A rental firm that supplies rehab clinics wants a walking aid for people who tire because swinging the leg forward is hard work. It's a wearable hip aid for both legs: it should take up some effort as the leg trails behind and give it back as the leg swings through. It has to be purely mechanical, with nothing to charge. It doesn't carry body weight. We'd make 3,000 pairs a year.

We want three settings that the wearer can change by hand with it on. With the thigh 30° behind vertical, the lightest should give back less than 2 N m per hip and the strongest at least 2.5 N m. From 10° forward right up to sitting it mustn't push at all. The thigh must be free to go 95° forward and 50° back, the knee must bend 100°, and the wearer should be able to step about 10° out to the side. The first size is for waists of 85 to 100 cm and 400 mm from hip joint to knee. The pair should weigh 1 kg, and it mustn't add more than 75 mm of width at either hip, or people won't fit in a chair with arms.

Rental units get yanked about and refitted every few weeks. If someone forces a leg to the end of its travel, the hip has to take 22 N m, and the adjustment has to survive 2 N m from a strong hand. Plan on a million strides, indoors and on the street, with dust, sweat and the odd shower. Whatever goes round the waist has to come off for washing without tools.

**Design reasoning**

**1. What the leg asks for**

I put the leg strap 38 mm below the knee. The free knee pivot passes on force but no moment in the walking plane, so the lever from the hip is 400 mm. The strongest help, about 3 N m, is then a net push of only 7.5 N on the skin. A thigh cuff would need no knee joint, but the thigh tapers and the cuff would slide down.

- Forced to a stop: 22 N m / 0.400 m = 55 N at the knee pivot.
- The belt clips stand 192 mm apart, so each sees 22 / 0.192 = 115 N up or down.

**2. Push behind the body, none in front**

A torsion spring at the hip is the simplest store. One that gives 3 N m after 35° would push with 3 × 85/35 = 7.3 N m when the wearer sits. I use a fixed disc cam and a spring-loaded roller instead. The roller centre stays 24.5 mm from the hip axis through 105° of flexion, then rises 13 mm over 65° of extension. Both angles count from a leg hanging 5° forward.

The spring has nine active coils of 2.6 mm wire, 18 mm outside: 81,500 × 2.6⁴ / (8 × 15.4³ × 9) = 14.2 N/mm. At 30° behind vertical the lift is 5.8 mm and the cam gives 12.3 mm per radian. Preloads of 4.5, 8.5 and 12.5 mm make 1.8, 2.5 and 3.2 N m before friction.

**3. A spring tube outside the hub**

A 30 mm tube in the cam's plane would run through the bracket. So the tube lies outboard, its axis 25.5 mm from the cam's mid-plane, running up and rearward at 33° to the strut's line. The roller hangs on a pin that reaches in through a slot.

The offset tilts the spring guide. At full lift on level 3 the spring pushes 14.2 × 25.5 = 362 N, and slippers 70.5 mm apart each take 362 × 25.5 / 70.5 = 131 N. With greased acetal at a friction of 0.08, that loses 21 N, or 6% each way.

The cam also pushes sideways with 147 N. A second roller in an aluminium fork takes this thrust: 147 × 25.5/18 = 208 N, against a static rating of 710 N. The cam roller bears 391 N of its 810 N. Friction in the guide adds about 6% to both.

**4. No hip bearing seated in plastic**

Two 6801 bearings sit in one ground bore in the steel cam's own hub, 11 mm apart. Plastic seats would creep and let the hub tilt. The roller stands 2 mm outside the outer bearing's centre, which therefore bears 391 × 13/11 = 462 N. With 12 N sideways at the strap as well I estimate about 830 N, against a static rating of 1,040 N.

Shaft flange, fork plate and tube are screwed together metal to metal. An 8 mm pilot passes through the joint and takes the spring's force off the screws.

**5. Stops that spare the roller**

A curved rib in the hub housing meets a rib on the bracket at each end of travel, at 44 mm radius: 22 / 0.044 = 500 N. The ribs allow 110° forward and 60° back of vertical.

The material breaks at 100 to 110 MPa, and a bracket rib 2.5 mm thick all along would see an estimated 90 MPa at the rear stop. So its last 12 mm at each end are thickened outward to 4.5 mm: 90 × 2.5 / 4.5 = 50 MPa, about half the breaking stress.

**6. A strut stiff one way only**

The strut is 7075 aluminium, 26 × 2.5 mm, with a 5 mm slot. In the walking plane it carries 55 N × 315 mm at the clamp's edge, which is 62 MPa. Beside the slot each half also bends by itself: 25 MPa from the moment at mid-slot and 56 MPa from its own bending make about 80 MPa. Across the body the strut bends: 12 N at the strap moves it about 83 mm, or 11° of side step. A 20 × 1 mm tube would be about a hundred times as stiff that way and would need a separate hinge.

**7. Three levels under one knob**

The knob turns a moulded M28 × 2 sleeve inside the tube. Two turns make one level, and the skirt covers a mark each time. The lead angle of about 1.4° holds itself. Six keys share 2 N m at about 25 N each. A dog meets a screw at level 1, and the sleeve's head meets the tube at level 3.

**8. One belt, many waists**

The belt is 90 mm high, of foam between cloths, with a hook-and-loop closure. Clips hook over its top edge and spring under the lower one. Foam can't take 115 N on an edge, so polypropylene stays, 8 × 2 mm, run from edge to edge: 115 / 16 = 7 MPa. Buckling governs so slim a strip, and still has to be worked out with the clip's and foam's support. Each clip has a row of four, 22 mm apart, and moves forward along them on a larger waist.

**How it is made, at 3,000 pairs**

- Brackets, housings, belt clips, adjusting sleeves and knee links: moulded in PA6-GF30. Brackets and housings need left and right tools. Walls stay thin and even, with ribs where load passes.
- Clamp plates, knee sockets and leg plates: moulded in PA6. Hub faces, tube saddles and knobs: moulded in ABS.
- Cams: sintered steel, which gives the curve without cutting it; only the bore is ground.
- Spring tube: sawn from an extrusion with an inner rib for screw threads, then bored, milled and anodised. Fork plate: milled.
- Shaft, guide, roller pin, spacer, washer and plug: turned. Slippers: turned from acetal, because the running fit is too close for a moulding.
- Strut and cloth: laser cut. Foam, stays and knee washers: die cut.
- Bought: bearings, rollers, screws, inserts, retaining clips, thrust washers and binding tape. The spring is coiled to order.
- There are no cables or hoses.

**Order of assembly**

1. Sew the stays and belt layers on a waist-shaped form.
2. Slide guide and slippers into the tube, fit the circlip and press in the plug.
3. Stack saddle, fork plate, hub face and housing on the tube; screw on the shaft.
4. Insert the roller pin and tighten its set screw from the tube's open end.
5. Fit the cam with its bearings, then the shaft's end screw.
6. Add spring, washer, knob and retaining screw.
7. Screw on the bracket and stick on the hip pad.
8. Add strut, knee and strap. Hook the clips on the belt and screw the units to them.

To change a spring, swing the strut fully forward, which brings the retaining screw clear of the bracket. Take out that screw and unscrew the knob; the spring then slides out of the tube's top.

**Check against the brief**

- Help at 30° back: estimated at 1.7, 2.3 and 3.0 N m after friction. To be tested.
- No push from 10° forward to sitting: met; the roller is on the dwell. Standing upright on level 3 still leaves about 0.9 N m, or 2 N at the strap.
- Thigh travel: met, 110° forward and 60° back against 95° and 50°. Knee: met, 120° against 100°.
- Side step of 10°: the strut allows it. At 12 N I expect 1.6 mm of the 2 mm gap between hub rim and bracket to close. A stride takes another 0.3 mm, so the rim would touch at about 13 N. To be tested; if it rubs, the gap must grow.
- Waist of 85 to 100 cm: the stays cover the shift, 3 × 22 = 66 mm against 150 / 4 = 38 mm, but fit at the top end is to be tested.
- Hip to knee: met, 400 mm.
- Mass of 1 kg: missed. The estimate is 1.15 kg. The walls are thin already and I know no cheap way to lose 150 g, so I have to ask: is 1.15 kg acceptable to you?
- Added width under 75 mm at each hip: met, 67.6 mm from pad face to knob.
- 22 N m at the stops: to be tested. The thickened ends of the bracket's rib should see about 50 MPa, where the material breaks at 100 to 110 MPa. The housing's rib is 2.5 mm thick, with ties to the drum's wall behind it. I haven't worked out its stress; if that comes near 90 MPa, this rib must be thickened too. If either rib snaps, the next hard pull lands on the roller, and a damaged roller can jam the hip and trip the wearer. Before release both ribs must hold 22 N m in a test. The strut should tip sideways at about 70 N, against 55 N.
- Purely mechanical: met, with only a cam and a spring. No body weight carried: met, as nothing reaches the ground.
- Three settings by hand while worn: two turns a level, against a spring push of 178 N at most with the leg hanging. To be tested.
- 2 N m on the knob: to be tested at the dog, which catches only 1.4 mm of the screw.
- A million strides: rolling contacts suit it, but the pressure on the sintered cam and the wear of the sliding guide need a sum first. The spring sees about 500 to 730 MPa per stride on level 3. To be tested.
- Dust, sweat and showers: to be tested. The hub's rim has no seal, only grease and a lip that overlaps it by 0.6 mm. The spring is bare steel and the screws only blackened, so against sweat they need a coating or stainless steel.
- Belt off without tools: the clip feet should spring clear at about 6 N. To be tested, along with the refits every few weeks, which use the same feet. The leg strap is sewn round its bar, so it is wiped clean or removed with its plate.
- 3,000 pairs a year: met by the processes chosen; the busiest moulds make 4 × 3,000 = 12,000 pieces, or 200 hours at a minute each.

design.py (build123d, millimetres) builds the pieces and their assembly, and ends with product, the parts list, where each made piece names the folder of its shop programs. Its other words: bodies: what moves as one, the first standing still; joins: how the copies of a body hold; order: each copy with the way it comes from, and how far; show: about six seconds of the product at work; stands: false if it is held, hung or bolted down; mounted: what a wall, door or bench holds; in_place: wound, tied or threaded where it sits; yearly: how many are made in a year; spec: the ratings, loads, sizes and flows of such a product. Part 1 of 3:

FILE: design.py
"""Passive hip walking aid for both legs: a waist belt carries two mirrored units, in each of which a cam
loads a coil spring as the thigh goes back, and the spring swings the leg forward again.

The wearer faces -x. A unit's pieces are built with X along the wearer's side, Y up and Z outward from the
bracket's hub face; the pieces in the spring tube with Z along the tube from the hip axis and X outward.
"""

from functools import cache
from math import asin, atan2, cos, degrees, exp, hypot, log, radians, sin, sqrt, tan

from build123d import *


DRAFT, FIT_DRAFT = 1, 0.6
LEAD_IN, PRESS_LEAD, SLIP_PLAY = 0.3, 1, 0.1
G6 = 0.01  # a shaft that slips into a bearing or a reamed hole is this much under its size

# Stance
HIP_HEIGHT = 467.4
HIP_HALF_SPAN = 124
THIGH = 400
HIP_REST = 5  # the free strut hangs this far forward
HIP_EXTENSION, HIP_FLEXION = 65, 105  # from rest: 60 back and 110 forward of plumb
KNEE_TRAVEL = 120  # each way
HIP_TORQUE, KNOB_TORQUE = 22, 2
KNEE_POSE = {"left": 12, "right": 18}

# Screws: thread, pitch, clearance hole, ISO 10642 countersunk head, key. Machine screws go in with thread lock
M3, M3_PITCH, M3_CLEAR, M3_HEAD, M3_KEY = 3, 0.5, 3.4, 6.72, 2
M4, M4_PITCH, M4_CLEAR, M4_HEAD, M4_KEY = 4, 0.7, 4.5, 8.96, 2.5
CROSS_HEAD, CROSS_D, CROSS_W, CROSS_DEPTH = 8.4, 4.6, 0.9, 2.3  # ISO 7046 M4, recess H2
LONG_SCREW, SHORT_SCREW, TUBE_SCREW_L, HUB_SCREW_L = 10, 8, 14, 6
# Flanged heat-set inserts: thread, cored hole, knurl, flange, its thickness, length. The knurl melts into the hole's wall, and is drawn only 0.08 into it
M4_INSERT, M3_INSERT, INSERT_BITE = (M4, 5.6, 6.3, 7.2, 0.8, 4.5), (M3, 4, 4.6, 5.5, 0.6, 4), 0.08
TAPPING_D, TAPPING_L, TAPPING_HEAD, TAPPING_HEAD_H = 2.9, 13, 5.5, 2.4
TAPPING_PILOT, TAPPING_CLEAR = 2.5, 3.2

# Belt
BELT_TOP, BELT_H = 119, 90
PAD_T, CLOTH_T, BINDING_T = 4, 0.5, 0.5
BELT_T = PAD_T + 2 * CLOTH_T
BINDING_W = 9
SEAM_INSET, SEAM_W, SEAM_DEPTH = 6, 1, 0.2  # the row of stitches on each face of the binding
BELT_CORNER = 16
BELT_FLAT = 28  # straight under each clip
BELT_BACK_R, BELT_FAR_R, BELT_NEAR_R = 56, 36, 48
BELT_LAP = 10  # from turn to turn, where the inner end passes behind the clips
BELT_FLAP, BELT_FLAP_ANGLE = 40, 16  # the outer end stands off as a grip
BELT_CLOSURE_ANGLE = 20
BELT_TAIL = 45  # the spare length inside the first turn
HOOK_T, HOOK_H, HOOK_INSET = 2, 60, 12
STAY_W, STAY_H, STAY_T, STAY_CORNER = 8, BELT_H - 2 * BINDING_T, 2, 2  # sewn in behind the lining, from edge to edge
STAYS = 4  # in a row from each clip forward, between the vents: on a larger waist the units are moved along them to the hip joints
VENT_W, VENT_L, VENT_PITCH = 14, 70, 22  # slots that let the padding breathe

# Hip bracket
ARM_R, ARM_X, ARM_ANGLE = 155, -9, 34  # the arms follow the waist, and end flat
BRACKET_WALL = 3
PLATEAU_R, PLATEAU_RISE, BLEND = 51.5, 2, 30
PLATEAU_Z = -1  # 2 mm clear of the drum's rim: a stride closes 0.3 of that, and 12 N sideways at the strap 1.6
ARM_Z = PLATEAU_Z - PLATEAU_RISE
BRACKET_OUTLINE = [  # circles that the edge runs round: x, y, radius (negative where it is hollow)
    (0, 0, 50.5), (102, 12, -50), (85, 71, 11), (88.5, 84, 8), (85, 56, 36), (10, 108, -55),
    (-20, 102, -50), (-103, 56, 36), (-106.5, 84, 8), (-103, 71, 11), (-119, 5, -56)]
LIP_R, LIP_W, LIP_H = 47.5, 1.2, 2.6  # dust lip inside the housing's rim
DISH_R, DISH_FLOOR_R, DISH_WALL = 42, 22, 1.6  # the closed, smooth back of the hub
GUSSETS, GUSSET_T, GUSSET_R = 8, 1.2, 38  # they brace the cam's socket, and keep the dish from warping
CAM_SOCKET_WALL, CAM_BOSS_D, CAM_BOSS_T = 1.7, 12.6, 4
HIP_PAD_D, HIP_PAD_T = 49, 3
BRACKET_DEPTH = 48

# Belt clip
CLIP_W, CLIP_ALONG = 24, 13
CLIP_SCREW_Y, CLIP_SCREW_PITCH = 77, 15
CLIP_PAD_T, CLIP_PAD_LOW, CLIP_PAD_HIGH, CLIP_PAD_R = 5.5, 60, 93, 9
CLIP_NECK_T, CLIP_STEP, CLIP_TOP_T, CLIP_TOP_R = 3.4, 1, 3.8, 4
CLIP_BROW, CLIP_BROW_LOW, CLIP_BROW_HIGH = 0.6, 106, 111  # the neck swells into the bend
CLIP_LEG_T, CLIP_TIP_T = 3.6, 2.4  # the leg tapers from the bend to the foot: about 1 N/mm there
CLIP_TOOTH, CLIP_TEETH = 0.4, 3  # the teeth bite through the lining's pile to the stay: they close to 4.6 on 7 mm of cloth, stay and padding, with about 6 N
CLIP_POCKET_X, CLIP_POCKET_W, CLIP_POCKET_L, CLIP_POCKET_DEPTH = 7.7, 5, 26, 3.8
CLIP_FOOT, CLIP_NOSE, CLIP_SEAT, CLIP_BARB = 6, 5, 3.4, 0.4

# Cam
ROLLER_REST, LIFT, CAM_BLEND = 24.5, 13, 10
CAM_Z, CAM_T = 3, 4
CAM_TOP = CAM_Z + CAM_T
CAM_HUB_D, CAM_LIP_D, CAM_LIP_T = 24.4, 19, 1.5
CAM_SCREW_R, CAM_SCREW_ANGLES, CAM_EAR_R = 19, (202, 298), 4.5
CAM_KEY_W, CAM_KEY_R, CAM_KEY_ANGLE = 3, 14.5, sum(CAM_SCREW_ANGLES) / 2
CAM_END, CAM_BACK, CAM_CORNER_R = HIP_EXTENSION + 5, 180, 1  # the rise runs on past the hip's stop

# Hip bearings and shaft: both bearings are pressed into one ground bore in the cam's hub, and only the outer one meets a shoulder.
BEARING_BORE, BEARING_D, BEARING_W, BEARING_RING = 12, 21, 5, 14.9  # 6801-2Z, static rating 1040 N
BEARING_GAP, BEARING_PRESS = 6, 0.01
BEARING_TOP = CAM_TOP - CAM_LIP_T
BEARING_LOW = BEARING_TOP - 2 * BEARING_W - BEARING_GAP
RING_GAP = 0.5
COLLAR_D, COLLAR_NECK_D, COLLAR_NECK_W = 14, 12.6, 1.3  # the neck leaves room for the countersink
FLANGE_D, FLANGE_T, FLANGE_SCREW_R = 28.8, 2.5, 10.6
PILOT_D, PILOT_DEPTH = 8, 5  # goes through the track into the tube, and takes the spring's force off the screws
SHAFT_LEAD, SHAFT_SHORT, SHAFT_THREAD, SHAFT_DRILL_DEPTH, DRILL_POINT = 0.6, 0.2, 10.5, 13.5, 140
SHAFT_DRILL = M4 - M4_PITCH
SHAFT_WASHER_T, SHAFT_WASHER_SPIGOT, SHAFT_END_ROOM = 1.5, 1, 0.5
SHAFT_RECESS_D, SHAFT_RECESS_L = 8.5, 1  # for the washer's spigot, so that the journal runs through both bearings
SPACER_BORE, SPACER_RIM_D, SPACER_RIM_T = 12.2, 20.7, 1  # the rim centres it in the hub until the shaft comes

# Rollers. The cam's roller bears 300 N in a stride at level 3 and 420 N at full lift; the side roller 160 and 220 N
ROLLER_BORE, ROLLER_D, ROLLER_W, ROLLER_RING = 6, 19, 6, 9.5  # track roller LR606, static rating 810 N; its thick ring's crown is left plain
SIDE_BORE, SIDE_D, SIDE_W, SIDE_RING = 8, 16, 5, 10.6  # 688-2Z, static rating 710 N
ROLLER_Z = CAM_Z + (CAM_T - ROLLER_W) / 2
PIN_D, PIN_COLLAR_D, PIN_TIP, PIN_PRESS, PIN_SEAT_L = SIDE_BORE, 9.5, 1, 0.008, 15
PIN_BORE, PIN_BORE_L, PIN_NECK_D, PIN_NECK_W = 4.5, 26, 7.4, 4
SET_SCREW_L, SET_SCREW_KEY = 6, 2  # ISO 4026 M4, in the pin's neck
ECLIP_GROOVE, ECLIP_D, ECLIP_T, ECLIP_PLAY = 4, 9, 0.7, 0.05  # DIN 6799
SLOT_PLAY, SLIDE_UNDER, SLIDE_OVER = 1, 0.5, 0.5  # the pin's slot in the tube: the pin touches it only when the cam is out

# Roller track: a fork in which the side roller takes the cam's side thrust. Its tail is the metal spacer between shaft and tube
TRACK_T, TRACK_W, TRACK_TAIL_W, TRACK_PLAY = 6, 25, 11, 0.08
TRACK_LOW, TRACK_HIGH, TRACK_ROOT = -14, 42, 23
TRACK_FLARE_FROM, TRACK_FLARE_TO, TRACK_FLARE_R, TRACK_TIP_R = 5.5, 21, 6, 1.5

# Hip stops: a curved rib in the housing meets a rib of the bracket at each end of travel. It lies behind the strut's clamp,
# where the stop's force doesn't add to the spring's on the bearings
STOP_R, STOP_T, STOP_LOW = 44, 2.5, 2
HOUSING_STOP_FROM, HOUSING_STOP_SPAN, STOP_BACKING = 235, 100, 12  # round the hub, with the tube at 90
BRACKET_STOP_FROM, BRACKET_STOP_SPAN = HOUSING_STOP_FROM + HOUSING_STOP_SPAN + HIP_EXTENSION, 360 - HOUSING_STOP_SPAN - HIP_EXTENSION - HIP_FLEXION
STOP_TOE_R, STOP_TOE_W, STOP_TOE_L, STOP_TOE_H = 42.2, 4.3, 8, 2.3  # a ramp under each end of the bracket's rib
STOP_END_R, STOP_END_SPAN = 47.25, 16  # over this angle at each end the bracket's rib is thickened outward, to 4.5: about 50 MPa against a stop

# Hub
HUB_D, HUB_LOW, HUB_TOP, HUB_WALL, DRUM_WALL, HUB_EDGE_R = 100, 1, 14, 2.5, 2, 1.5
FACE_D, FACE_WALL, FACE_CROWN, FACE_PLAY = 79, 1.5, 5, 0.2
WEB_TOP = HUB_TOP - FACE_WALL
WEB_LOW = WEB_TOP - HUB_WALL
FLANGE_Z, TRACK_TOP = WEB_LOW - FLANGE_T, WEB_LOW + TRACK_T
# The web is closed and ribbed between the flange and the clamp; its windows lie on the other side
WEB_WINDOW_FROM, WEB_WINDOW_TO, WEB_WINDOW_CORNER, WEB_WINDOWS = 20, 37, 3, ((350, 58), (132, 86))  # start and span, with the tube at 90
WEB_PAD_W, WEB_PAD_LOW, WEB_PAD_HIGH, WEB_PAD_CORNER = 28, -31, 8, 5  # the web stands up through the face to the saddle
RIB_T, RIB_PITCH, RIB_ROOM, RIB_SLOPE_FROM, RIB_SLOPE_TO = 2.4, 21, 0.7, 24.5, 31  # a hoop round the flange, and three spokes
TIE_W, TIE_LOW = 5, 3.2  # gussets from the stop rib to the drum's wall, behind the clamp's cheeks
SADDLE_W, SADDLE_H, SADDLE_FLOOR, SADDLE_R, SADDLE_WALL = 32, 4.7, 1.5, 48.5, 1.7
SADDLE_GROOVE_W, SADDLE_GROOVE_L, ROLLER_ROOM = 4.4, 89, 0.4

# Spring tube
SLANT = 33
TUBE_D, TUBE_BORE, TUBE_LOW, TUBE_HIGH = 30, 26, -44, 88.5
TUBE_Z = HUB_TOP + SADDLE_FLOOR + TUBE_D / 2
TUBE_RAW_BORE, TUBE_RIB_W, TUBE_RIB_R, TUBE_RIB_L = 25.4, 12, 8.5, 30  # a rib inside gives the screws 1.8 d of thread, and keeps their tips off the guide
# M28 x 2, greased, two turns to a level; its lead of 1.4 degrees locks itself. The tube's thread is cut oversize for the anodising,
# and the sleeve's is moulded undersize for swelling
THREAD_D, THREAD_PITCH, TUBE_THREAD_L, THREAD_OVER, THREAD_UNDER = 28, 2, 15, 0.08, 0.2
LEVEL_STEP, LEVELS = 4, 3
KNOB_TRAVEL = LEVEL_STEP * (LEVELS - 1)
TICK_D, TICK_DEPTH = 1, 0.25
RETAINER_AT, RETAINER_L, RETAINER_HEAD, RETAINER_HEAD_H = 70, 4, 5.7, 1.65  # ISO 7380 M3, on the tube's inner side
RETAINER_WASHER_D, RETAINER_WASHER_BORE, RETAINER_WASHER_T = 7, 3.2, 0.5  # ISO 7089 M3
RETAINER_FLAT, RETAINER_FLAT_L = 0.4, 8
PLUG_T, PLUG_EDGE_R = 2, 1.5
PLUG_L, PLUG_BORE, PLUG_FLOOR, PLUG_SEAT, PLUG_SEAT_L, PLUG_PRESS = 4, 24, 1.2, 26.5, 4.5, 0.08
# The guide runs on two acetal slippers 70 mm apart, in lithium grease (friction 0.08): 88% of the leg's work comes back
SLIPPER_D, SLIPPER_T, SLIPPER_SEAT, SLIPPER_PLAY = 25.88, 4, 12, 0.04
GUIDE_LOW, GUIDE_FOOT, GUIDE_BOSS_LOW, GUIDE_BOSS_HIGH, GUIDE_HIGH = -40.5, -33.5, 18.5, 33, 40
GUIDE_D, GUIDE_STEM_D, GUIDE_BORE, GUIDE_BORE_L, GUIDE_VENT_D, GUIDE_VENT_AT = 16, 13, 10, 56, 2, -28
GUIDE_SEAT = GUIDE_BOSS_HIGH + SLIPPER_T
CIRCLIP_GROOVE, CIRCLIP_D, CIRCLIP_T, CIRCLIP_PLAY = 11.5, 15, 1, 0.1  # DIN 471, 12 x 1
SPRING_D, SPRING_WIRE, SPRING_COILS, SPRING_PRELOAD, SPRING_BORE = 18, 2.6, 9, 4.5, 18.4
THRUST_BORE, THRUST_T = 12, 1  # DIN 988
KNOB_D, KNOB_LOW, KNOB_HIGH, KNOB_WALL, KNOB_EDGE = 40, 85, 101, 2, 3
SCALLOPS, SCALLOP_R, SCALLOP_DEPTH = 6, 30, 1.4
FLUTES, FLUTE_D, FLUTE_DEPTH = 60, 1.6, 0.45
KNOB_SKIRT_D, KNOB_RIB_T, KNOB_PLAY = 33, 1.2, 0.4
# Six keys in notches of the sleeve's head take the knob's torque, 25 N each; a screw from inside the sleeve holds the knob on
KNOB_KEY_R, KNOB_KEY_W, KNOB_KEY_H, KNOB_KEY_PLAY = 11.8, 1.6, 2, 0.1
KNOB_BOSS_D, KNOB_BOSS_L, KNOB_SCREW_L = 6, 8, 9.5
SLEEVE_CUP_D, SLEEVE_CUP_FLOOR = 9.6, 2
SLEEVE_HIGH, SLEEVE_ROOF = KNOB_HIGH - KNOB_WALL, TUBE_HIGH + KNOB_TRAVEL
SLEEVE_ENGAGED, SLEEVE_NECK_D, SLEEVE_COLLAR_D, SLEEVE_COLLAR_L, SLEEVE_DRAFT = 6, 21.2, 25.7, 2, 5
DOG_CATCH, DOG_FROM, DOG_TO, DOG_ROOM = 1.4, 0.5, 6.5, 0.4  # the dog passes under the retaining screw a turn before it meets it
SLEEVE_LOW = RETAINER_AT - M3 / 2 - DOG_ROOM - SLEEVE_COLLAR_L
SPRING_TOP = SLEEVE_ROOF - THRUST_T
SPRING_FITTED = SPRING_TOP - GUIDE_SEAT

# Strut and its clamps
STRUT_W, STRUT_PLAY, STRUT_CORNER = 26, 0.15, 2
STRUT_T = 2.5
CHANNEL_CORNER, PLATE_CORNER = 0.8, 1
SLOT_W, SLOT_FROM, SLOT_TO = 5, 125, 311
STRUT_SCREW_PITCH, STRUT_SCREW_EDGE = 17, 7.5
GRIP = STRUT_SCREW_PITCH + 2 * STRUT_SCREW_EDGE
CLAMP_W, CLAMP_END, CLAMP_TOP, CLAMP_EDGE_R = 40, 85, 11, 1
CLAMP_GROOVE_W, CLAMP_GROOVE_L, CLAMP_CHEEK_X = 2.2, 30, (CLAMP_W + STRUT_W) / 4 + STRUT_PLAY
CLAMP_ROOT_R, CLAMP_STEP_R = 5, 1.5  # blends into the drum, at the sides and on top; the root bears 35 MPa against a stop
CLAMP_ROOT_WALL, CLAMP_CORE_D, CLAMP_CORE_AT = 4, 2.4, 48  # the drum's wall between the cheeks, and a core pin in each cheek's root
CLAMP_PLATE_T = 4.5
PLATE_GROOVE_PITCH, PLATE_GROOVE_W, PLATE_GROOVE_L, PLATE_GROOVE_DEPTH = 16, 4.5, 27, 2
STRUT_Z = HUB_LOW + CLAMP_PLATE_T
SOCKET_H, SOCKET_HUB_R = 50, 15.5
STRUT_FROM, STRUT_TO = CLAMP_END - GRIP, THIGH - SOCKET_H + GRIP
STRUT_SCREWS = [end + STRUT_SCREW_EDGE + k * STRUT_SCREW_PITCH for end in (STRUT_FROM, STRUT_TO - GRIP) for k in (0, 1)]

# Knee
RING_D, RING_BORE, RING_EDGE = 34, 21, 1
JOURNAL_SEAT, JOURNAL_PLAY, JOURNAL_SPIGOT_D, JOURNAL_SPIGOT_L = 26, 0.3, 23.2, 2
KNEE_WASHER_D, KNEE_WASHER_T, KNEE_END_PLAY = 33, 0.5, 0.2
SOCKET_CORE_X, SOCKET_CORE_Y, SOCKET_CORE_D = 14.3, 7.3, 2
LINK_Z = CLAMP_TOP + KNEE_WASHER_T + KNEE_END_PLAY
PLATE_Z = HUB_LOW - KNEE_WASHER_T - KNEE_END_PLAY
LINK_W, LINK_L, LINK_T, LINK_WALL, LINK_BLEND_R = 28, 55, 3, 2, 12
WINDOW_W, WINDOW_FROM, WINDOW_TO, WINDOW_R = 10, 17.5, 35, 1.5
LINK_SCREW_X, LINK_SCREW_Y, LINK_BOSS_D = 5.5, 43, 5.8
PLATE_T, PLATE_RIB_H, PLATE_RIB_T, RING_RIBS = 2.5, 3, 1.4, 12
STRAP_DROP = 38
WING_FLAT, WING_R, WING_ANGLE, WING_TIP = 14, 26, 50, 15
WING_H, WING_WAIST, WING_BLEND_R, WING_CORNER = 42, 26, 13, 10
WING_BAR, WING_SLOT, WING_SLOT_H = 6, 4.5, 27
STRAP_W, STRAP_T, STRAP_FOLD_R = 25, 1.5, 1.5
STRAP_LEAD, STRAP_CORNER_R, STRAP_LOOP_R, STRAP_LOOP_DEPTH = 8, 14, 45, 54
STRAP_SEWN, STRAP_FLAP, STRAP_HOOK_FROM, STRAP_HOOK_T = 50, 110, 30, 1.5  # angles round the loop; thickness


# ---------------------------------------------------------------- outlines of arcs and straights

def polar(r, angle):
    return Vector(r * cos(radians(angle)), r * sin(radians(angle)))


def chain(circles, first=None, last=None):
    """The arcs (x, y, r, heading, turn) of a line that runs round circles (x, y, r) in turn, to the left where
    r is positive. It is closed, or starts and ends with the headings first and last."""
    def heading(a, b):
        return degrees(atan2(b[1] - a[1], b[0] - a[0]) - asin((b[2] - a[2]) / hypot(b[0] - a[0], b[1] - a[1])))

    between = [heading(a, b) for a, b in zip(circles, circles[1:])]
    if first is None:
        first = last = heading(circles[-1], circles[0])
    return [(x, y, r, a, (b - a) % 360 if r > 0 else -((a - b) % 360))
            for (x, y, r), a, b in zip(circles, [first, *between], [*between, last])]


def arc_points(arc, left=0):
    """Start, middle and end of an arc of a chain, moved to its left."""
    x, y, r, heading, turn = arc
    return [Vector(x, y) + polar(r - left, heading + turn * k / 2 - 90) for k in range(3)]


def rounded_outline(circles):
    arcs = [arc_points(arc) for arc in chain(circles)]
    with BuildSketch(mode=Mode.PRIVATE) as sketch:
        with BuildLine():
            for before, arc in zip(arcs[-1:] + arcs, arcs):
                Line(before[2], arc[0])
                ThreePointArc(*arc)
        make_face()
    return sketch.sketch


def path_ends(path, left=0):
    """Both ends of a path (lead, arcs, tail), each with the heading that points out of it."""
    lead, arcs, tail = path
    back, on = arcs[0][3] + 180, arcs[-1][3] + arcs[-1][4]
    return (arc_points(arcs[0], left)[0] + polar(lead, back), back), (arc_points(arcs[-1], left)[2] + polar(tail, on), on)


def strip(path, thickness, left=0):
    """A band along a path, its middle moved to the left."""
    with BuildSketch(mode=Mode.PRIVATE) as sketch:
        with BuildLine():
            corners = []
            for side in (left - thickness / 2, left + thickness / 2):
                (at, _), (end, _) = path_ends(path, side)
                corners.append((at, end))
                for arc in path[1]:
                    points = arc_points(arc, side)
                    Line(at, points[0])
                    ThreePointArc(*points)
                    at = points[2]
                Line(at, end)
            for a, b in zip(*corners):
                Line(a, b)
        make_face()
    return sketch.sketch


def sector(inner, outer, start, span):
    """A piece of ring from the angle start to span degrees further round, under a half turn."""
    with BuildSketch(mode=Mode.PRIVATE) as sketch:
        with Locations(Rot(0, 0, start - 90)):
            Circle(outer)
            Circle(inner, mode=Mode.SUBTRACT)
        for angle, side in ((start, Align.MIN), (start + span, Align.MAX)):
            with Locations(Rot(0, 0, angle)):
                Rectangle(3 * outer, 3 * outer, align=(Align.CENTER, side), mode=Mode.INTERSECT)
    return sketch.sketch


def cone_hole(z, down, head, clear, depth):
    """A countersunk hole from the height z, downward or upward."""
    way = -1 if down else 1
    with BuildPart(mode=Mode.PRIVATE) as hole:
        with BuildSketch(Plane.XZ):
            Polygon((0, z - way * LEAD_IN), (head / 2 + LEAD_IN, z - way * LEAD_IN), (clear / 2, z + way * (head - clear) / 2),
                    (clear / 2, z + way * depth), (0, z + way * depth), align=None)
        revolve(axis=Axis.Z)
    return hole.part


def turned(profile):
    """A piece of revolution about Z through (diameter, z)."""
    with BuildPart(mode=Mode.PRIVATE) as piece:
        with BuildSketch(Plane.XZ):
            Polygon(*[(d / 2, z) for d, z in profile], align=None)
        revolve(axis=Axis.Z)
    return piece.part


def ring(outside, bore, height):
    with BuildPart() as piece:
        with BuildSketch():
            Circle(outside / 2)
            Circle(bore / 2, mode=Mode.SUBTRACT)
        extrude(amount=height)
    return piece.part


def drafted(height, draft=DRAFT):
    return height * tan(radians(draft))


def drill_cone(diameter):
    return diameter / 2 / tan(radians(DRILL_POINT / 2))


def insert_hole(insert, depth):
    """The cored hole for an insert, with the recess for its flange, from z = 0 down."""
    _, hole, _, flange, flange_t, _ = insert
    return turned([(0, 0), (flange + SLIP_PLAY, 0), (flange + SLIP_PLAY, -flange_t), (hole, -flange_t), (hole, -depth), (0, -depth)])


# ---------------------------------------------------------------- belt

ARM_CENTRE = HIP_HALF_SPAN + ARM_Z - ARM_R
BELT_SIDE_R = ARM_R - BRACKET_WALL - CLIP_PAD_T - BELT_T / 2


def belt_corner(fore, side, radius, inset=0):
    """The circle that follows the straight under a clip; fore and side are 1 or -1."""
    at = Vector(0, ARM_CENTRE) + polar(BELT_SIDE_R - inset - radius, 90 - ARM_ANGLE) + polar(BELT_FLAT, -ARM_ANGLE)
    return ARM_X + fore * at.X, side * at.Y, radius


BELT_FRONT = belt_corner(-1, -1, BELT_SIDE_R + (ARM_CENTRE - BELT_FLAT * sin(radians(ARM_ANGLE))) / cos(radians(ARM_ANGLE)))


def belt_path():
    """From the outer end over the belly, round the waist, and on inside the first turn to the back."""
    x, y, r = BELT_FRONT
    closed_r = r - BELT_T - HOOK_T
    turn_in = Vector(x, y) + polar(closed_r - BELT_NEAR_R, 180 + BELT_CLOSURE_ANGLE) + polar(BELT_T, 270 + BELT_CLOSURE_ANGLE)
    circles = [BELT_FRONT, (ARM_X, -ARM_CENTRE, BELT_SIDE_R), belt_corner(1, -1, BELT_BACK_R), belt_corner(1, 1, BELT_BACK_R),
               (ARM_X, ARM_CENTRE, BELT_SIDE_R), belt_corner(-1, 1, BELT_FAR_R), (x, y, closed_r), (turn_in.X, turn_in.Y, BELT_NEAR_R),
               (ARM_X, -ARM_CENTRE, BELT_SIDE_R - BELT_LAP), belt_corner(1, -1, BELT_BACK_R - BELT_LAP, BELT_LAP)]
    return BELT_FLAP, chain(circles, 270 - BELT_FLAP_ANGLE, 90), BELT_TAIL


def belt_band(thickness, left=0, inset=BINDING_T):
    """A layer of the belt with round corners, inset from its bound edge."""
    lead, arcs, tail = belt_path()
    path, height, corner = (lead - inset, arcs, tail - inset), BELT_H - 2 * inset, BELT_CORNER - inset
    with BuildPart(mode=Mode.PRIVATE) as band:
        with BuildSketch(Plane.XY.offset(inset)):
            add(strip(path, thickness, left))
        extrude(amount=height)
        for end, heading in path_ends(path, left):
            with BuildSketch(Plane((end.X, end.Y, BELT_H / 2), x_dir=polar(1, heading), z_dir=polar(1, heading - 90))):
                Rectangle(2 * corner, height + 2)
                RectangleRounded(4 * corner, height, corner, align=(Align.MAX, Align.CENTER), mode=Mode.SUBTRACT)
            extrude(amount=thickness / 2 + CLOTH_T, both=True, mode=Mode.SUBTRACT)
    return band.part


def belt_vents(arc):
    """How far each vent lies from the middle of one of the belt's arcs. The padding stays whole at the clips and in tight corners."""
    _, _, r, _, turn = arc
    count = int((r * radians(turn) - VENT_W) / VENT_PITCH) if r > BELT_BACK_R else 0
    return [(k - (count - 1) / 2) * VENT_PITCH for k in range(count)]


def make_belt_pad():
    vents = []
    for arc in belt_path()[1]:
        x, y, r, heading, turn = arc
        outward = [polar(1, heading + turn / 2 - 90 + degrees(along / r)) for along in belt_vents(arc)]
        vents += [Plane(Vector(x, y, BELT_H / 2) + out * r, x_dir=(0, 0, 1), z_dir=out) for out in outward]
    with BuildPart() as pad:
        add(belt_band(PAD_T))
        with BuildSketch(*vents):
            SlotOverall(VENT_L, VENT_W)
        extrude(amount=PAD_T, both=True, mode=Mode.SUBTRACT)
    return pad.part


COVER_LEFT, LINING_LEFT = -(PAD_T + CLOTH_T) / 2, (PAD_T + CLOTH_T) / 2


def make_belt_cover():
    """Loop cloth: the hook tape takes hold anywhere on it."""
    with BuildPart() as cover:
        add(belt_band(CLOTH_T, COVER_LEFT))
    return cover.part


def make_belt_lining():
    with BuildPart() as lining:
        add(belt_band(CLOTH_T, LINING_LEFT))
    return lining.part


def make_belt_binding():
    """Binding tape, folded over the edge and stitched all round."""
    with BuildPart() as binding:
        add(belt_band(BELT_T + 2 * BINDING_T, inset=0))
        add(belt_band(BELT_T + 3 * BINDING_T, inset=BINDING_W), mode=Mode.SUBTRACT)
        add(belt_band(BELT_T), mode=Mode.SUBTRACT)
        with BuildPart(mode=Mode.SUBTRACT):
            add(belt_band(BELT_T + 3 * BINDING_T, inset=SEAM_INSET))
            add(belt_band(BELT_T + 4 * BINDING_T, inset=SEAM_INSET + SEAM_W), mode=Mode.SUBTRACT)
            add(belt_band(BELT_T + 2 * (BINDING_T - SEAM_DEPTH), inset=SEAM_INSET - SEAM_W), mode=Mode.SUBTRACT)
    return binding.part


HOOK_LEFT = (BELT_T + HOOK_T) / 2


def belt_hook_path():
    return BELT_FLAP - HOOK_INSET, [(*BELT_FRONT, 270 - BELT_FLAP_ANGLE, BELT_FLAP_ANGLE + BELT_CLOSURE_ANGLE)], HOOK_T


def make_belt_hook_tape():
    with BuildPart() as tape:
        with BuildSketch(Plane.XY.offset((BELT_H - HOOK_H) / 2)):
            add(strip(belt_hook_path(), HOOK_T, HOOK_LEFT))
        extrude(amount=HOOK_H)
    return tape.part


def make_belt_stay():  # it sinks into the padding, and carries the clip's lift and thrust into its rows of stitches
    with BuildPart() as stay:
        with BuildSketch():
            RectangleRounded(STAY_W, STAY_H, STAY_CORNER)
        extrude(amount=STAY_T)
    return stay.part


def stay_row(hand, fore):
    """The places of one clip's stays on the lining, Z outward: the first under the clip, the others ahead of it. hand is 1 on the left."""
    arcs = [arc_points(arc) for arc in belt_path()[1]]
    middle = Wire([edge for arc, after in zip(arcs, arcs[1:]) for edge in (Edge.make_three_point_arc(*arc), Edge.make_line(arc[2], after[0]))])
    side = middle.param_at_point((ARM_X, -hand * (ARM_CENTRE + BELT_SIDE_R)))
    clip = fore * (BELT_SIDE_R * radians(ARM_ANGLE) + CLIP_ALONG)
    row = [side + hand * (clip - k * VENT_PITCH) / middle.length for k in range(STAYS)]
    return [Plane(middle @ at, x_dir=middle % at, z_dir=(middle % at).cross(Axis.Z.direction)).location * Pos(0, BELT_H / 2, -PAD_T / 2) for at in row]


CLIP_SCREWS = [CLIP_SCREW_Y + k * CLIP_SCREW_PITCH / 2 for k in (1, -1)]


def clip_cores():
    """The inserts' holes and the pockets beside them, in the pad's outer face."""
    with BuildPart(mode=Mode.PRIVATE) as cores:
        with Locations(*[Pos(0, y) * Rot(0, 90, 0) for y in CLIP_SCREWS]):
            add(insert_hole(M4_INSERT, CLIP_PAD_T))
        with BuildSketch(Plane.YZ):
            with Locations(*[(CLIP_SCREW_Y, k * CLIP_POCKET_X) for k in (1, -1)]):
                SlotOverall(CLIP_POCKET_L, CLIP_POCKET_W)
        extrude(amount=-CLIP_POCKET_DEPTH, taper=DRAFT)
    return cores.part


def make_belt_clip():
    """Hangs on the belt's top edge, pinches its middle and hooks under the stay in its lower edge. X points out from the bracket's seat, Z along the belt."""
    neck, top, low = CLIP_STEP - CLIP_NECK_T, BELT_TOP + CLIP_TOP_T, BELT_TOP - BELT_H
    lining = -CLIP_PAD_T - BELT_T
    free = lining - BINDING_T
    leg = [(free, CLIP_PAD_HIGH + CLIP_PAD_R), (lining, CLIP_SCREWS[0]), (lining, CLIP_SCREWS[1]), (free, CLIP_PAD_LOW - CLIP_PAD_R)]
    back = [(x - CLIP_TIP_T - (CLIP_LEG_T - CLIP_TIP_T) * (y - low) / (leg[0][1] - low), y) for x, y in leg]
    hook = [(free + CLIP_FOOT, low - CLIP_STEP), (free + CLIP_FOOT, low), (free + CLIP_SEAT + CLIP_TOOTH, low + CLIP_BARB), (free + CLIP_SEAT, low), (free, low)]
    pitch = CLIP_SCREW_PITCH / CLIP_TEETH
    with BuildPart() as clip:
        with BuildSketch() as section:
            Polygon((-CLIP_PAD_T, CLIP_PAD_LOW), (0, CLIP_PAD_LOW), (0, CLIP_PAD_HIGH), (CLIP_STEP, CLIP_PAD_HIGH), (CLIP_STEP, CLIP_BROW_LOW),
                    (CLIP_STEP + CLIP_BROW, CLIP_BROW_HIGH), (CLIP_STEP + CLIP_BROW, top), (free - CLIP_LEG_T, top), *back,
                    (free - CLIP_TIP_T, low), (free - CLIP_TIP_T, low - CLIP_NOSE), (free, low - CLIP_NOSE), *hook,
                    *reversed(leg), (free, BELT_TOP), (neck, BELT_TOP),
                    (neck, CLIP_PAD_HIGH + CLIP_STEP), (-CLIP_PAD_T, CLIP_PAD_HIGH - CLIP_NECK_T), align=None)
            fillet(section.vertices().group_by(Axis.Y)[-1], CLIP_TOP_R)
        extrude(amount=CLIP_W / 2, taper=FIT_DRAFT)
        with BuildSketch():
            with Locations((lining, CLIP_SCREW_Y)):
                with GridLocations(0, pitch, 1, CLIP_TEETH):
                    Polygon((-CLIP_TOOTH, -pitch / 3), (CLIP_TOOTH, 0), (-CLIP_TOOTH, pitch / 3), align=None)
        extrude(amount=CLIP_W / 2, taper=FIT_DRAFT)
        mirror(about=Plane.XY)
        with BuildSketch(Plane.YZ.offset(CLIP_STEP)):
            with Locations((CLIP_PAD_LOW, 0)):
                Rectangle(2 * CLIP_PAD_R, 2 * CLIP_W)
                RectangleRounded(4 * CLIP_PAD_R, CLIP_W + 1, CLIP_PAD_R, align=(Align.MIN, Align.CENTER), mode=Mode.SUBTRACT)
        extrude(amount=-CLIP_PAD_T - 2 * CLIP_STEP, mode=Mode.SUBTRACT)
        add(clip_cores(), mode=Mode.SUBTRACT)
    return clip.part


# ---------------------------------------------------------------- hip bracket and cam

def bracket_height(x, y):
    """The bracket's outer face: round the waist, flat at the tips, and swelling to the hub's plateau."""
    along, tip = abs(x - ARM_X), polar(ARM_R, 90 - ARM_ANGLE)
    arm = sqrt(ARM_R ** 2 - along ** 2) if along < tip.X else tip.Y - (along - tip.X) * tan(radians(ARM_ANGLE))
    out = (hypot(x, y) - PLATEAU_R) / BLEND
    share = 1 - max(1 - out, 0) ** 3 if out > 0 else 3 * out / sqrt(1 + (2 * out) ** 2)
    return PLATEAU_Z + (arm - ARM_R - PLATEAU_RISE) * share


def bracket_level(x, y, depth):
    """The height of a face that lies depth behind the outer one."""
    slope = hypot(bracket_height(x + 0.5, y) - bracket_height(x - 0.5, y), bracket_height(x, y + 0.5) - bracket_height(x, y - 0.5))
    return bracket_height(x, y) - depth * hypot(1, slope)


def under_bracket(depth):
    """All that lies more than depth behind the bracket's outer face."""
    xs, ys, floor = range(-140, 121, 5), range(-75, 121, 5), -100
    face = Face.make_surface_from_array_of_points([[(x, y, bracket_level(x, y, depth)) for x in xs] for y in ys], tol=0.005)
    with BuildPart(mode=Mode.PRIVATE) as solid:
        extrude(face, amount=2 * floor, dir=(0, 0, 1))
        split(bisect_by=Plane.XY.offset(PLATEAU_Z - depth), keep=Keep.BOTTOM)
    return solid.part


def clip_seat(fore):
    """Where a clip lies against the back of an arm: X outward, Y up. fore is -1 toward -X."""
    at = polar(ARM_R - BRACKET_WALL, 90 - ARM_ANGLE) + polar(CLIP_ALONG, -ARM_ANGLE)
    return Pos(ARM_X + fore * at.X, 0, at.Y - ARM_R + ARM_Z) * Rot(0, fore * ARM_ANGLE - 90, 0)


def stop_rib(start, span):
    return sector(STOP_R - STOP_T / 2, STOP_R + STOP_T / 2, start, span)


def cam_hub(grow=0):
    """The outline of the cam's hub, with the key that takes the cam's torque off its screws."""
    with BuildSketch(mode=Mode.PRIVATE) as sketch:
        Circle(CAM_HUB_D / 2 + grow)
        with Locations(Rot(0, 0, CAM_KEY_ANGLE)):
            RectangleRounded(CAM_KEY_R + grow, CAM_KEY_W + 2 * grow, CAM_CORNER_R / 2, align=(Align.MIN, Align.CENTER))
        fillet(sketch.vertices().sort_by_distance(polar(CAM_HUB_D / 2 + grow, CAM_KEY_ANGLE))[:2], CAM_CORNER_R / 2)
    return sketch.sketch


CAM_TURN = -SLANT - HIP_REST
CAM_SCREW_SPOTS = [polar(CAM_SCREW_R, angle + CAM_TURN) for angle in CAM_SCREW_ANGLES]
CAM_SCREW_Z = CAM_Z - CAM_BOSS_T
DISH_FLOOR = BEARING_LOW - SHAFT_WASHER_T - SHAFT_END_ROOM
DISH_BACK = DISH_FLOOR - DISH_WALL


def dish_height(r):
    return DISH_FLOOR + (PLATEAU_Z - DISH_FLOOR) * (r - DISH_FLOOR_R) / (DISH_R - DISH_FLOOR_R)


def dish(depth, top=PLATEAU_Z):
    """The hub's dish, up to top and down to a face that lies depth behind its inner one."""
    slope = atan2(PLATEAU_Z - DISH_FLOOR, DISH_R - DISH_FLOOR_R)
    r, z = DISH_FLOOR_R + depth * tan(slope / 2), DISH_FLOOR - depth
    return turned([(0, z), (2 * r, z), (2 * (r + (top - z) / tan(slope)), top), (0, top)])


@cache
def bracket_moulding():
    seats = Plane.XY.rotated((0, 0, CAM_TURN))
    with BuildPart(mode=Mode.PRIVATE) as bracket:
        with BuildSketch(Plane.XY.offset(-BRACKET_DEPTH)):
            add(rounded_outline([(x, y, r + drafted(BRACKET_DEPTH) / 2) for x, y, r in BRACKET_OUTLINE]))
        with BuildSketch(Plane.XY.offset(CAM_Z)):
            add(rounded_outline([(x, y, r - drafted(BRACKET_DEPTH) / 2) for x, y, r in BRACKET_OUTLINE]))
        loft(ruled=True)
        add(under_bracket(0), mode=Mode.INTERSECT)
        add(under_bracket(BRACKET_WALL), mode=Mode.SUBTRACT)
        # the dish with its gussets, the dust lip, and the stop rib with its thick ends and ramps
        add(dish(DISH_WALL, PLATEAU_Z - DISH_WALL))
        add(dish(0), mode=Mode.SUBTRACT)
        with BuildPart():
            with BuildSketch(seats.offset(DISH_FLOOR)):
                with PolarLocations(CAM_HUB_D / 2, GUSSETS, CAM_KEY_ANGLE):
                    Rectangle(DISH_R, GUSSET_T, align=(Align.MIN, Align.CENTER))
            extrude(amount=PLATEAU_Z - DISH_FLOOR, taper=FIT_DRAFT)
            add(turned([(0, DISH_FLOOR), (2 * DISH_FLOOR_R + DISH_WALL, DISH_FLOOR), (2 * GUSSET_R + DISH_WALL, dish_height(GUSSET_R)),
                        (CAM_HUB_D, PLATEAU_Z), (0, PLATEAU_Z)]), mode=Mode.INTERSECT)
        with BuildSketch(Plane.XY.offset(PLATEAU_Z)):
            Circle(LIP_R)
            Circle(LIP_R - LIP_W, mode=Mode.SUBTRACT)
        extrude(amount=LIP_H)
        lean = degrees(drafted(HUB_TOP - DRUM_WALL - PLATEAU_Z) / STOP_R)  # the ribs' drafted ends lie flat on each other
        with BuildSketch(seats.offset(PLATEAU_Z)):
            add(stop_rib(BRACKET_STOP_FROM - lean, BRACKET_STOP_SPAN + 2 * lean))
        extrude(amount=CAM_TOP - PLATEAU_Z, taper=DRAFT)
        with BuildSketch(seats.offset(PLATEAU_Z)):
            for start in (BRACKET_STOP_FROM - lean, BRACKET_STOP_FROM + BRACKET_STOP_SPAN + lean - STOP_END_SPAN):
                add(sector(STOP_R, STOP_END_R, start, STOP_END_SPAN))
        extrude(amount=CAM_TOP - PLATEAU_Z, taper=DRAFT)
        for angle in (CAM_TURN + BRACKET_STOP_FROM, CAM_TURN + BRACKET_STOP_FROM + BRACKET_STOP_SPAN):
            with BuildSketch(Plane(polar(STOP_TOE_R, angle), x_dir=polar(1, angle + 90), z_dir=polar(1, angle))):
                Polygon((-STOP_TOE_L, PLATEAU_Z), (STOP_TOE_L, PLATEAU_Z), (0, PLATEAU_Z + STOP_TOE_H), align=None)
            extrude(amount=STOP_TOE_W)
        # the socket for the cam's hub, whose ledge backs the inner bearing, and the bosses for the cam's screws
        for z in (DISH_FLOOR, CAM_Z):
            with BuildSketch(seats.offset(z)):
                add(cam_hub(CAM_SOCKET_WALL + drafted(CAM_Z - z, FIT_DRAFT)))
        loft(ruled=True)
        with BuildSketch(Plane.XY.offset(DISH_FLOOR)):
            with Locations(*CAM_SCREW_SPOTS):
                Circle(CAM_BOSS_D / 2)
        extrude(amount=CAM_Z - DISH_FLOOR, taper=FIT_DRAFT)
        ledge = BEARING_LOW - 2 * SLIP_PLAY
        for z in (ledge, CAM_Z):
            with BuildSketch(seats.offset(z)):
                add(cam_hub(SLIP_PLAY / 2 + drafted(z - ledge, FIT_DRAFT)))
        loft(ruled=True, mode=Mode.SUBTRACT)
        with BuildSketch(Plane.XY.offset(ledge)):
            Circle(CAM_LIP_D / 2)
        extrude(amount=DISH_FLOOR - ledge, mode=Mode.SUBTRACT)
        with Locations(*CAM_SCREW_SPOTS):
            add(turned([(0, DISH_BACK), (M4_HEAD + LEAD_IN + 2 * drafted(CAM_SCREW_Z - DISH_BACK), DISH_BACK), (M4_HEAD + LEAD_IN, CAM_SCREW_Z - LEAD_IN / 2),
                        (M4_CLEAR, CAM_SCREW_Z + (M4_HEAD - M4_CLEAR) / 2), (M4_CLEAR, CAM_Z), (0, CAM_Z)]), mode=Mode.SUBTRACT)
    return bracket.part


CLIP_SCREW_PLACES = [clip_seat(fore) * Pos(BRACKET_WALL, y, 0) * Rot(0, 90, 0) for fore in (-1, 1) for y in CLIP_SCREWS]


@cache
def make_left_bracket():
    with BuildPart() as bracket:
        add(bracket_moulding())
        with Locations(*CLIP_SCREW_PLACES):
            add(cone_hole(0, True, CROSS_HEAD, M4_CLEAR, SHORT_SCREW), mode=Mode.SUBTRACT)
    return bracket.part


def make_right_bracket():
    left = make_left_bracket()
    with BuildPart() as bracket:
        mirror(left, about=Plane.YZ)
    return bracket.part


def make_hip_pad():  # self-adhesive, cloth-faced foam between the dish and the hip bone
    with BuildPart() as pad:
        Cylinder(HIP_PAD_D / 2, HIP_PAD_T, align=(Align.CENTER, Align.CENTER, Align.MIN))
    return pad.part


def roller_centre(angle):
    """The roller's place on the cam after angle of extension: a spiral of constant pressure angle, eased in."""
    eased = angle ** 2 / (2 * CAM_BLEND) if angle < CAM_BLEND else angle - CAM_BLEND / 2
    return polar(ROLLER_REST * exp(log(1 + LIFT / ROLLER_REST) * eased / (HIP_EXTENSION - CAM_BLEND / 2)), 90 + angle)


def cam_point(angle):
    way = (roller_centre(angle + 0.01) - roller_centre(angle)).normalized()
    return roller_centre(angle) + Vector(-way.Y, way.X) * (ROLLER_D / 2)


def cam_outline():
    """Low dwell, rise, and two ears for the screws. The roller rests on +Y."""
    base = ROLLER_REST - ROLLER_D / 2
    steps = [CAM_BLEND + (CAM_END - CAM_BLEND) * k / 4 for k in range(5)]
    with BuildSketch(mode=Mode.PRIVATE) as sketch:
        with BuildLine():
            ThreePointArc((0, base), cam_point(CAM_BLEND / 2), cam_point(CAM_BLEND))
            ThreePointArc(*map(cam_point, steps[:3]))
            ThreePointArc(*map(cam_point, steps[2:]))
            Polyline(cam_point(CAM_END), polar(CAM_HUB_D / 2, CAM_BACK), (0, 0), (0, base))
        make_face()
        fillet(sketch.vertices().sort_by_distance(cam_point(CAM_END))[0], CAM_CORNER_R)
        Circle(base)
        with Locations(*[Rot(0, 0, angle) * Pos(CAM_SCREW_R / 2, 0) for angle in CAM_SCREW_ANGLES]):
            SlotCenterToCenter(CAM_SCREW_R, 2 * CAM_EAR_R)
        fillet([v for v in sketch.vertices() if abs(hypot(v.X, v.Y) - base) < 0.01 and v.Y < base / 2], CAM_CORNER_R)
    return sketch.sketch


CAM_BORE = BEARING_D - BEARING_PRESS


def cam_bore(bore):
    return turned([(0, BEARING_LOW), (CAM_BORE + 2 * LEAD_IN, BEARING_LOW), (bore, BEARING_LOW + LEAD_IN + (CAM_BORE - bore) / 2), (bore, BEARING_TOP),
                   (CAM_LIP_D, BEARING_TOP), (CAM_LIP_D, CAM_TOP), (0, CAM_TOP)])


@cache
def make_left_cam():
    with BuildPart() as cam:
        with BuildSketch(Plane.XY.offset(CAM_Z)):
            add(cam_outline())
            with Locations(*[polar(CAM_SCREW_R, angle) for angle in CAM_SCREW_ANGLES]):
                Circle(M4 / 2, mode=Mode.SUBTRACT)
        extrude(amount=CAM_T)
        with BuildSketch(Plane.XY.offset(BEARING_LOW)):
            add(cam_hub())
        extrude(amount=CAM_Z - BEARING_LOW)
        add(cam_bore(CAM_BORE), mode=Mode.SUBTRACT)
    return cam.part


def make_right_cam():
    left = make_left_cam()
    with BuildPart() as cam:
        mirror(left, about=Plane.YZ)
    return cam.part


# ---------------------------------------------------------------- hub

SHAFT_LOW, PILOT_TOP = BEARING_LOW + SHAFT_SHORT, TRACK_TOP + PILOT_DEPTH
TUBE_SCREWS = [(0, k * FLANGE_SCREW_R) for k in (1, -1)]
HUB_SCREWS = [(k * FLANGE_SCREW_R, 0) for k in (1, -1)]


def make_hip_shaft():
    journal, pilot, neck = BEARING_BORE - G6, PILOT_D - G6, FLANGE_Z - COLLAR_NECK_W
    with BuildPart() as shaft:
        add(turned([(SHAFT_RECESS_D, SHAFT_LOW), (journal - 2 * LEAD_IN, SHAFT_LOW), (journal, SHAFT_LOW + LEAD_IN), (journal, BEARING_TOP),
                    (COLLAR_D, BEARING_TOP), (COLLAR_D, neck), (COLLAR_NECK_D, neck), (COLLAR_NECK_D, FLANGE_Z),
                    (FLANGE_D, FLANGE_Z), (FLANGE_D, WEB_LOW), (pilot, WEB_LOW),
                    (pilot, PILOT_TOP - SHAFT_LEAD), (pilot - 2 * SHAFT_LEAD, PILOT_TOP), (0, PILOT_TOP),
                    (0, SHAFT_LOW + SHAFT_DRILL_DEPTH + drill_cone(SHAFT_DRILL)), (SHAFT_DRILL, SHAFT_LOW + SHAFT_DRILL_DEPTH),
                    (SHAFT_DRILL, SHAFT_LOW + SHAFT_THREAD), (M4, SHAFT_LOW + SHAFT_THREAD),
                    (M4, SHAFT_LOW + SHAFT_RECESS_L), (SHAFT_RECESS_D, SHAFT_LOW + SHAFT_RECESS_L)]))
        with Locations(*TUBE_SCREWS, *HUB_SCREWS):
            add(cone_hole(FLANGE_Z, False, M3_HEAD, M3_CLEAR, FLANGE_T), mode=Mode.SUBTRACT)
    return shaft.part


def make_bearing_spacer():
    with BuildPart() as spacer:
        Cylinder(COLLAR_D / 2, BEARING_GAP)
        Cylinder(SPACER_RIM_D / 2, SPACER_RIM_T)
        Hole(SPACER_BORE / 2)
    return spacer.part


def make_shaft_washer():  # its spigot centres it in the shaft's end
    spigot, length = SHAFT_RECESS_D - SLIP_PLAY, SHAFT_WASHER_T + SHAFT_WASHER_SPIGOT
    with BuildPart() as washer:
        add(turned([(0, 0), (COLLAR_D, 0), (COLLAR_D, -SHAFT_WASHER_T), (spigot, -SHAFT_WASHER_T), (spigot, -length), (0, -length)]))
        add(cone_hole(0, True, M4_HEAD, M4_CLEAR, length), mode=Mode.SUBTRACT)
    return washer.part

def track_circles(grow=0, fork=True):
    """The circles that the track's outline runs round, grown outward; without fork its slot is left shut."""
    tail, side, slot = TRACK_TAIL_W / 2, TRACK_W / 2, (SIDE_D + TRACK_PLAY) / 2
    half = [(tail + TRACK_FLARE_R, TRACK_FLARE_FROM, -TRACK_FLARE_R), (side - TRACK_FLARE_R, TRACK_FLARE_TO, TRACK_FLARE_R),
            (side - TRACK_TIP_R, TRACK_HIGH - TRACK_TIP_R, TRACK_TIP_R), *[(slot + TRACK_TIP_R, TRACK_HIGH - TRACK_TIP_R, TRACK_TIP_R)] * fork]
    circles = [(0, TRACK_LOW + tail, tail), *half, *[(0, TRACK_ROOT, -slot)] * fork, *[(-x, y, r) for x, y, r in reversed(half)]]
    return [(x, y, r + grow) for x, y, r in circles]


def make_roller_track():
    with BuildPart() as track:
        with BuildSketch(Plane.XY.offset(WEB_LOW)):
            add(rounded_outline(track_circles()))
            Circle(PILOT_D / 2, mode=Mode.SUBTRACT)
            with Locations(*TUBE_SCREWS):
                Circle(M3_CLEAR / 2, mode=Mode.SUBTRACT)
        extrude(amount=TRACK_T)
    return track.part


def track_window(play):
    """The room for the track and the side roller in what lies under the tube, which runs along Y."""
    with BuildSketch(mode=Mode.PRIVATE) as sketch:
        add(rounded_outline(track_circles(play, fork=False)))
        with Locations((0, ROLLER_REST + LIFT + SLIDE_OVER)):
            Circle(SIDE_D / 2 + ROLLER_ROOM)
    return sketch.sketch


def strut_channel(length, hub_r):
    """The room for the strut and its clamp plate, from the fitting's open end at -Y up to its round wall."""
    depth = STRUT_Z + STRUT_T - HUB_LOW
    with BuildPart(mode=Mode.PRIVATE) as channel:
        with BuildSketch(Plane.XY.offset(HUB_LOW)) as plan:
            Rectangle(STRUT_W + 2 * (STRUT_PLAY + drafted(depth)), length + 1, align=(Align.CENTER, Align.MAX))
            Circle(hub_r, mode=Mode.SUBTRACT)
            fillet(plan.vertices().group_by(Axis.Y)[-1], CHANNEL_CORNER)
        extrude(amount=depth, taper=DRAFT)
    return channel.part


def web_pad(grow=0):
    """The thick middle of the web, with the tube along Y."""
    with BuildSketch(mode=Mode.PRIVATE) as sketch:
        with Locations((0, (WEB_PAD_LOW + WEB_PAD_HIGH) / 2)):
            RectangleRounded(WEB_PAD_W + 2 * grow, WEB_PAD_HIGH - WEB_PAD_LOW + 2 * grow, WEB_PAD_CORNER + grow)
    return sketch.sketch


ALONG_TUBE = Plane.XY.rotated((0, 0, -SLANT))
RIB_LOW, RING_LOW = CAM_TOP + RIB_ROOM, HUB_TOP - DRUM_WALL


def track_pocket():
    """The drafted window in the web whose flanks take the track's torque."""
    with BuildPart(mode=Mode.PRIVATE) as pocket:
        with BuildSketch(ALONG_TUBE.offset(RIB_LOW)):
            add(track_window(SLIP_PLAY - drafted(WEB_LOW - RIB_LOW, FIT_DRAFT)))
        extrude(amount=HUB_TOP - RIB_LOW, taper=-FIT_DRAFT)
    return pocket.part


def strut_clamp():
    """The housing's clamp, blended into the drum, its cheeks grooved from behind."""
    r = HUB_D / 2
    step = r - drafted(CLAMP_TOP - HUB_LOW)
    with BuildPart(mode=Mode.PRIVATE) as clamp:
        with BuildSketch(Plane.XY.offset(HUB_LOW)) as plan:
            Rectangle(CLAMP_W, CLAMP_END, align=(Align.CENTER, Align.MAX))
            Circle(r - SLIP_PLAY)
            fillet([v for v in plan.vertices() if -r < v.Y < -r / 2], CLAMP_ROOT_R)
        extrude(amount=CLAMP_TOP - HUB_LOW, taper=DRAFT)
        fillet(clamp.edges().group_by(Axis.Z)[-1], CLAMP_EDGE_R)
        top = clamp.faces().sort_by(Axis.Z)[-1]
        with BuildPart():
            extrude(top, amount=CLAMP_STEP_R)
            with BuildSketch(Plane.XZ):
                with BuildLine():
                    Polyline((step + CLAMP_STEP_R, CLAMP_TOP), (0, CLAMP_TOP), (0, CLAMP_TOP + CLAMP_STEP_R), (step - SLIP_PLAY, CLAMP_TOP + CLAMP_STEP_R))
                    RadiusArc((step - SLIP_PLAY, CLAMP_TOP + CLAMP_STEP_R), (step + CLAMP_STEP_R, CLAMP_TOP), -CLAMP_STEP_R - 2 * SLIP_PLAY)
                make_face()
            revolve(axis=Axis.Z, mode=Mode.INTERSECT)
        Cylinder(r - DRUM_WALL / 2, 2 * HUB_TOP, mode=Mode.SUBTRACT)
        add(strut_channel(CLAMP_END, r - DRUM_WALL + CLAMP_ROOT_WALL), mode=Mode.SUBTRACT)
        with BuildSketch(Plane.XY.offset(HUB_LOW)):
            with GridLocations(2 * CLAMP_CHEEK_X, 0, 2, 1):
                with Locations((0, HUB_WALL - CLAMP_END + CLAMP_GROOVE_L / 2)):
                    SlotOverall(CLAMP_GROOVE_L, CLAMP_GROOVE_W, rotation=90)
        extrude(amount=CLAMP_TOP - HUB_LOW - HUB_WALL, taper=DRAFT, mode=Mode.SUBTRACT)
        with Locations(*[(0, -y) for y in STRUT_SCREWS[:2]]):
            add(cone_hole(CLAMP_TOP, True, CROSS_HEAD, M4_CLEAR, LONG_SCREW), mode=Mode.SUBTRACT)
    return clamp.part


def housing_ribs():  # they lead the clamp's cheeks through the drum's wall and the stop rib to the flange, clear of the cam's ears
    hoop, wall = FLANGE_D / 2 + RIB_ROOM, (HUB_D - DRUM_WALL) / 2
    spokes = [Rot(0, 0, 270 + k * RIB_PITCH) for k in (-1, 0, 1)]
    stop_end = Rot(0, 0, HOUSING_STOP_FROM - SLANT + degrees(RIB_T / STOP_R))
    with BuildPart(mode=Mode.PRIVATE) as ribs:
        for places, start, width in ((spokes, hoop + RIB_T / 2, RIB_T), (spokes[::2], STOP_R, TIE_W), ([stop_end], STOP_R, RIB_T)):
            with BuildSketch(Plane.XY.offset(RING_LOW)):
                with Locations(*[place * Pos(start, 0) for place in places]):
                    Rectangle(wall - start, width, align=(Align.MIN, Align.CENTER))
            extrude(amount=TIE_LOW - RING_LOW, taper=FIT_DRAFT)
        add(turned([(0, RIB_LOW), (2 * RIB_SLOPE_FROM, RIB_LOW), (2 * RIB_SLOPE_TO, TIE_LOW), (0, TIE_LOW)]), mode=Mode.SUBTRACT)
        with Locations((0, 0, RIB_LOW)):
            add(ring(2 * (hoop + RIB_T), 2 * hoop, RING_LOW - RIB_LOW))
        # the stop rib, on a thick stretch of the top ring that also joins the clamp's back to the web
        with BuildSketch(ALONG_TUBE.offset(RING_LOW)):
            add(stop_rib(HOUSING_STOP_FROM, HOUSING_STOP_SPAN))
        extrude(amount=STOP_LOW - RING_LOW, taper=DRAFT)
        with BuildSketch(ALONG_TUBE.offset(WEB_LOW)):
            add(sector(FACE_D / 2, wall, HOUSING_STOP_FROM - STOP_BACKING, HOUSING_STOP_SPAN + STOP_BACKING))
        extrude(amount=RING_LOW - WEB_LOW)
    return ribs.part


@cache
def make_left_housing():
    r, inner, seat = HUB_D / 2, HUB_D / 2 - DRUM_WALL, FACE_D / 2 + FACE_PLAY
    clamp, ribs = strut_clamp(), housing_ribs()
    with BuildPart() as housing:
        # drum, with the recess for the hub face
        with BuildSketch(Plane.XZ) as section:
            Polygon((inner, HUB_LOW), (r, HUB_LOW), (r - drafted(HUB_TOP - HUB_LOW), HUB_TOP), (seat, HUB_TOP), (seat, WEB_TOP), (0, WEB_TOP), (0, WEB_LOW),
                    (seat + 1, WEB_LOW), (seat + HUB_WALL, RING_LOW), (inner - drafted(RING_LOW), RING_LOW), align=None)
            fillet(section.vertices().group_by(Axis.Y)[-1].sort_by(Axis.X)[-1], HUB_EDGE_R)
        revolve(axis=Axis.Z)
        add(clamp)
        add(ribs)
        with BuildSketch(Plane.XY.offset(HUB_LOW)):
            with Locations(*[(k * CLAMP_CHEEK_X, -CLAMP_CORE_AT) for k in (1, -1)]):
                Circle(CLAMP_CORE_D / 2)
        extrude(amount=CLAMP_TOP - HUB_LOW - HUB_WALL, taper=DRAFT, mode=Mode.SUBTRACT)
        # the web: its thick middle with the inserts' holes, the track's window, and two that save weight on the unloaded side
        with BuildSketch(ALONG_TUBE.offset(WEB_TOP)):
            add(web_pad())
        extrude(amount=HUB_TOP - WEB_TOP)
        with Locations(*[ALONG_TUBE.location * Pos(x, y, HUB_TOP) for x, y in HUB_SCREWS]):
            add(insert_hole(M3_INSERT, HUB_TOP - WEB_LOW), mode=Mode.SUBTRACT)
        add(track_pocket(), mode=Mode.SUBTRACT)
        with BuildSketch(ALONG_TUBE.offset(WEB_LOW)) as windows:
            for start, span in WEB_WINDOWS:
                add(sector(WEB_WINDOW_FROM, WEB_WINDOW_TO, start, span))
            fillet(windows.vertices(), WEB_WINDOW_CORNER)
        extrude(amount=HUB_WALL, mode=Mode.SUBTRACT)
    return housing.part


def make_right_housing():
    left = make_left_housing()
    with BuildPart() as housing:
        mirror(left, about=Plane.YZ)
    return housing.part


def dome(diameter, low, edge):
    with BuildPart(mode=Mode.PRIVATE) as solid:
        with BuildSketch(Plane.XZ):
            with BuildLine():
                Polyline((0, edge + FACE_CROWN), (0, low), (diameter / 2, low), (diameter / 2, edge))
                TangentArc((0, edge + FACE_CROWN), (diameter / 2, edge), tangent=(1, 0))
            make_face()
        revolve(axis=Axis.Z)
    return solid.part
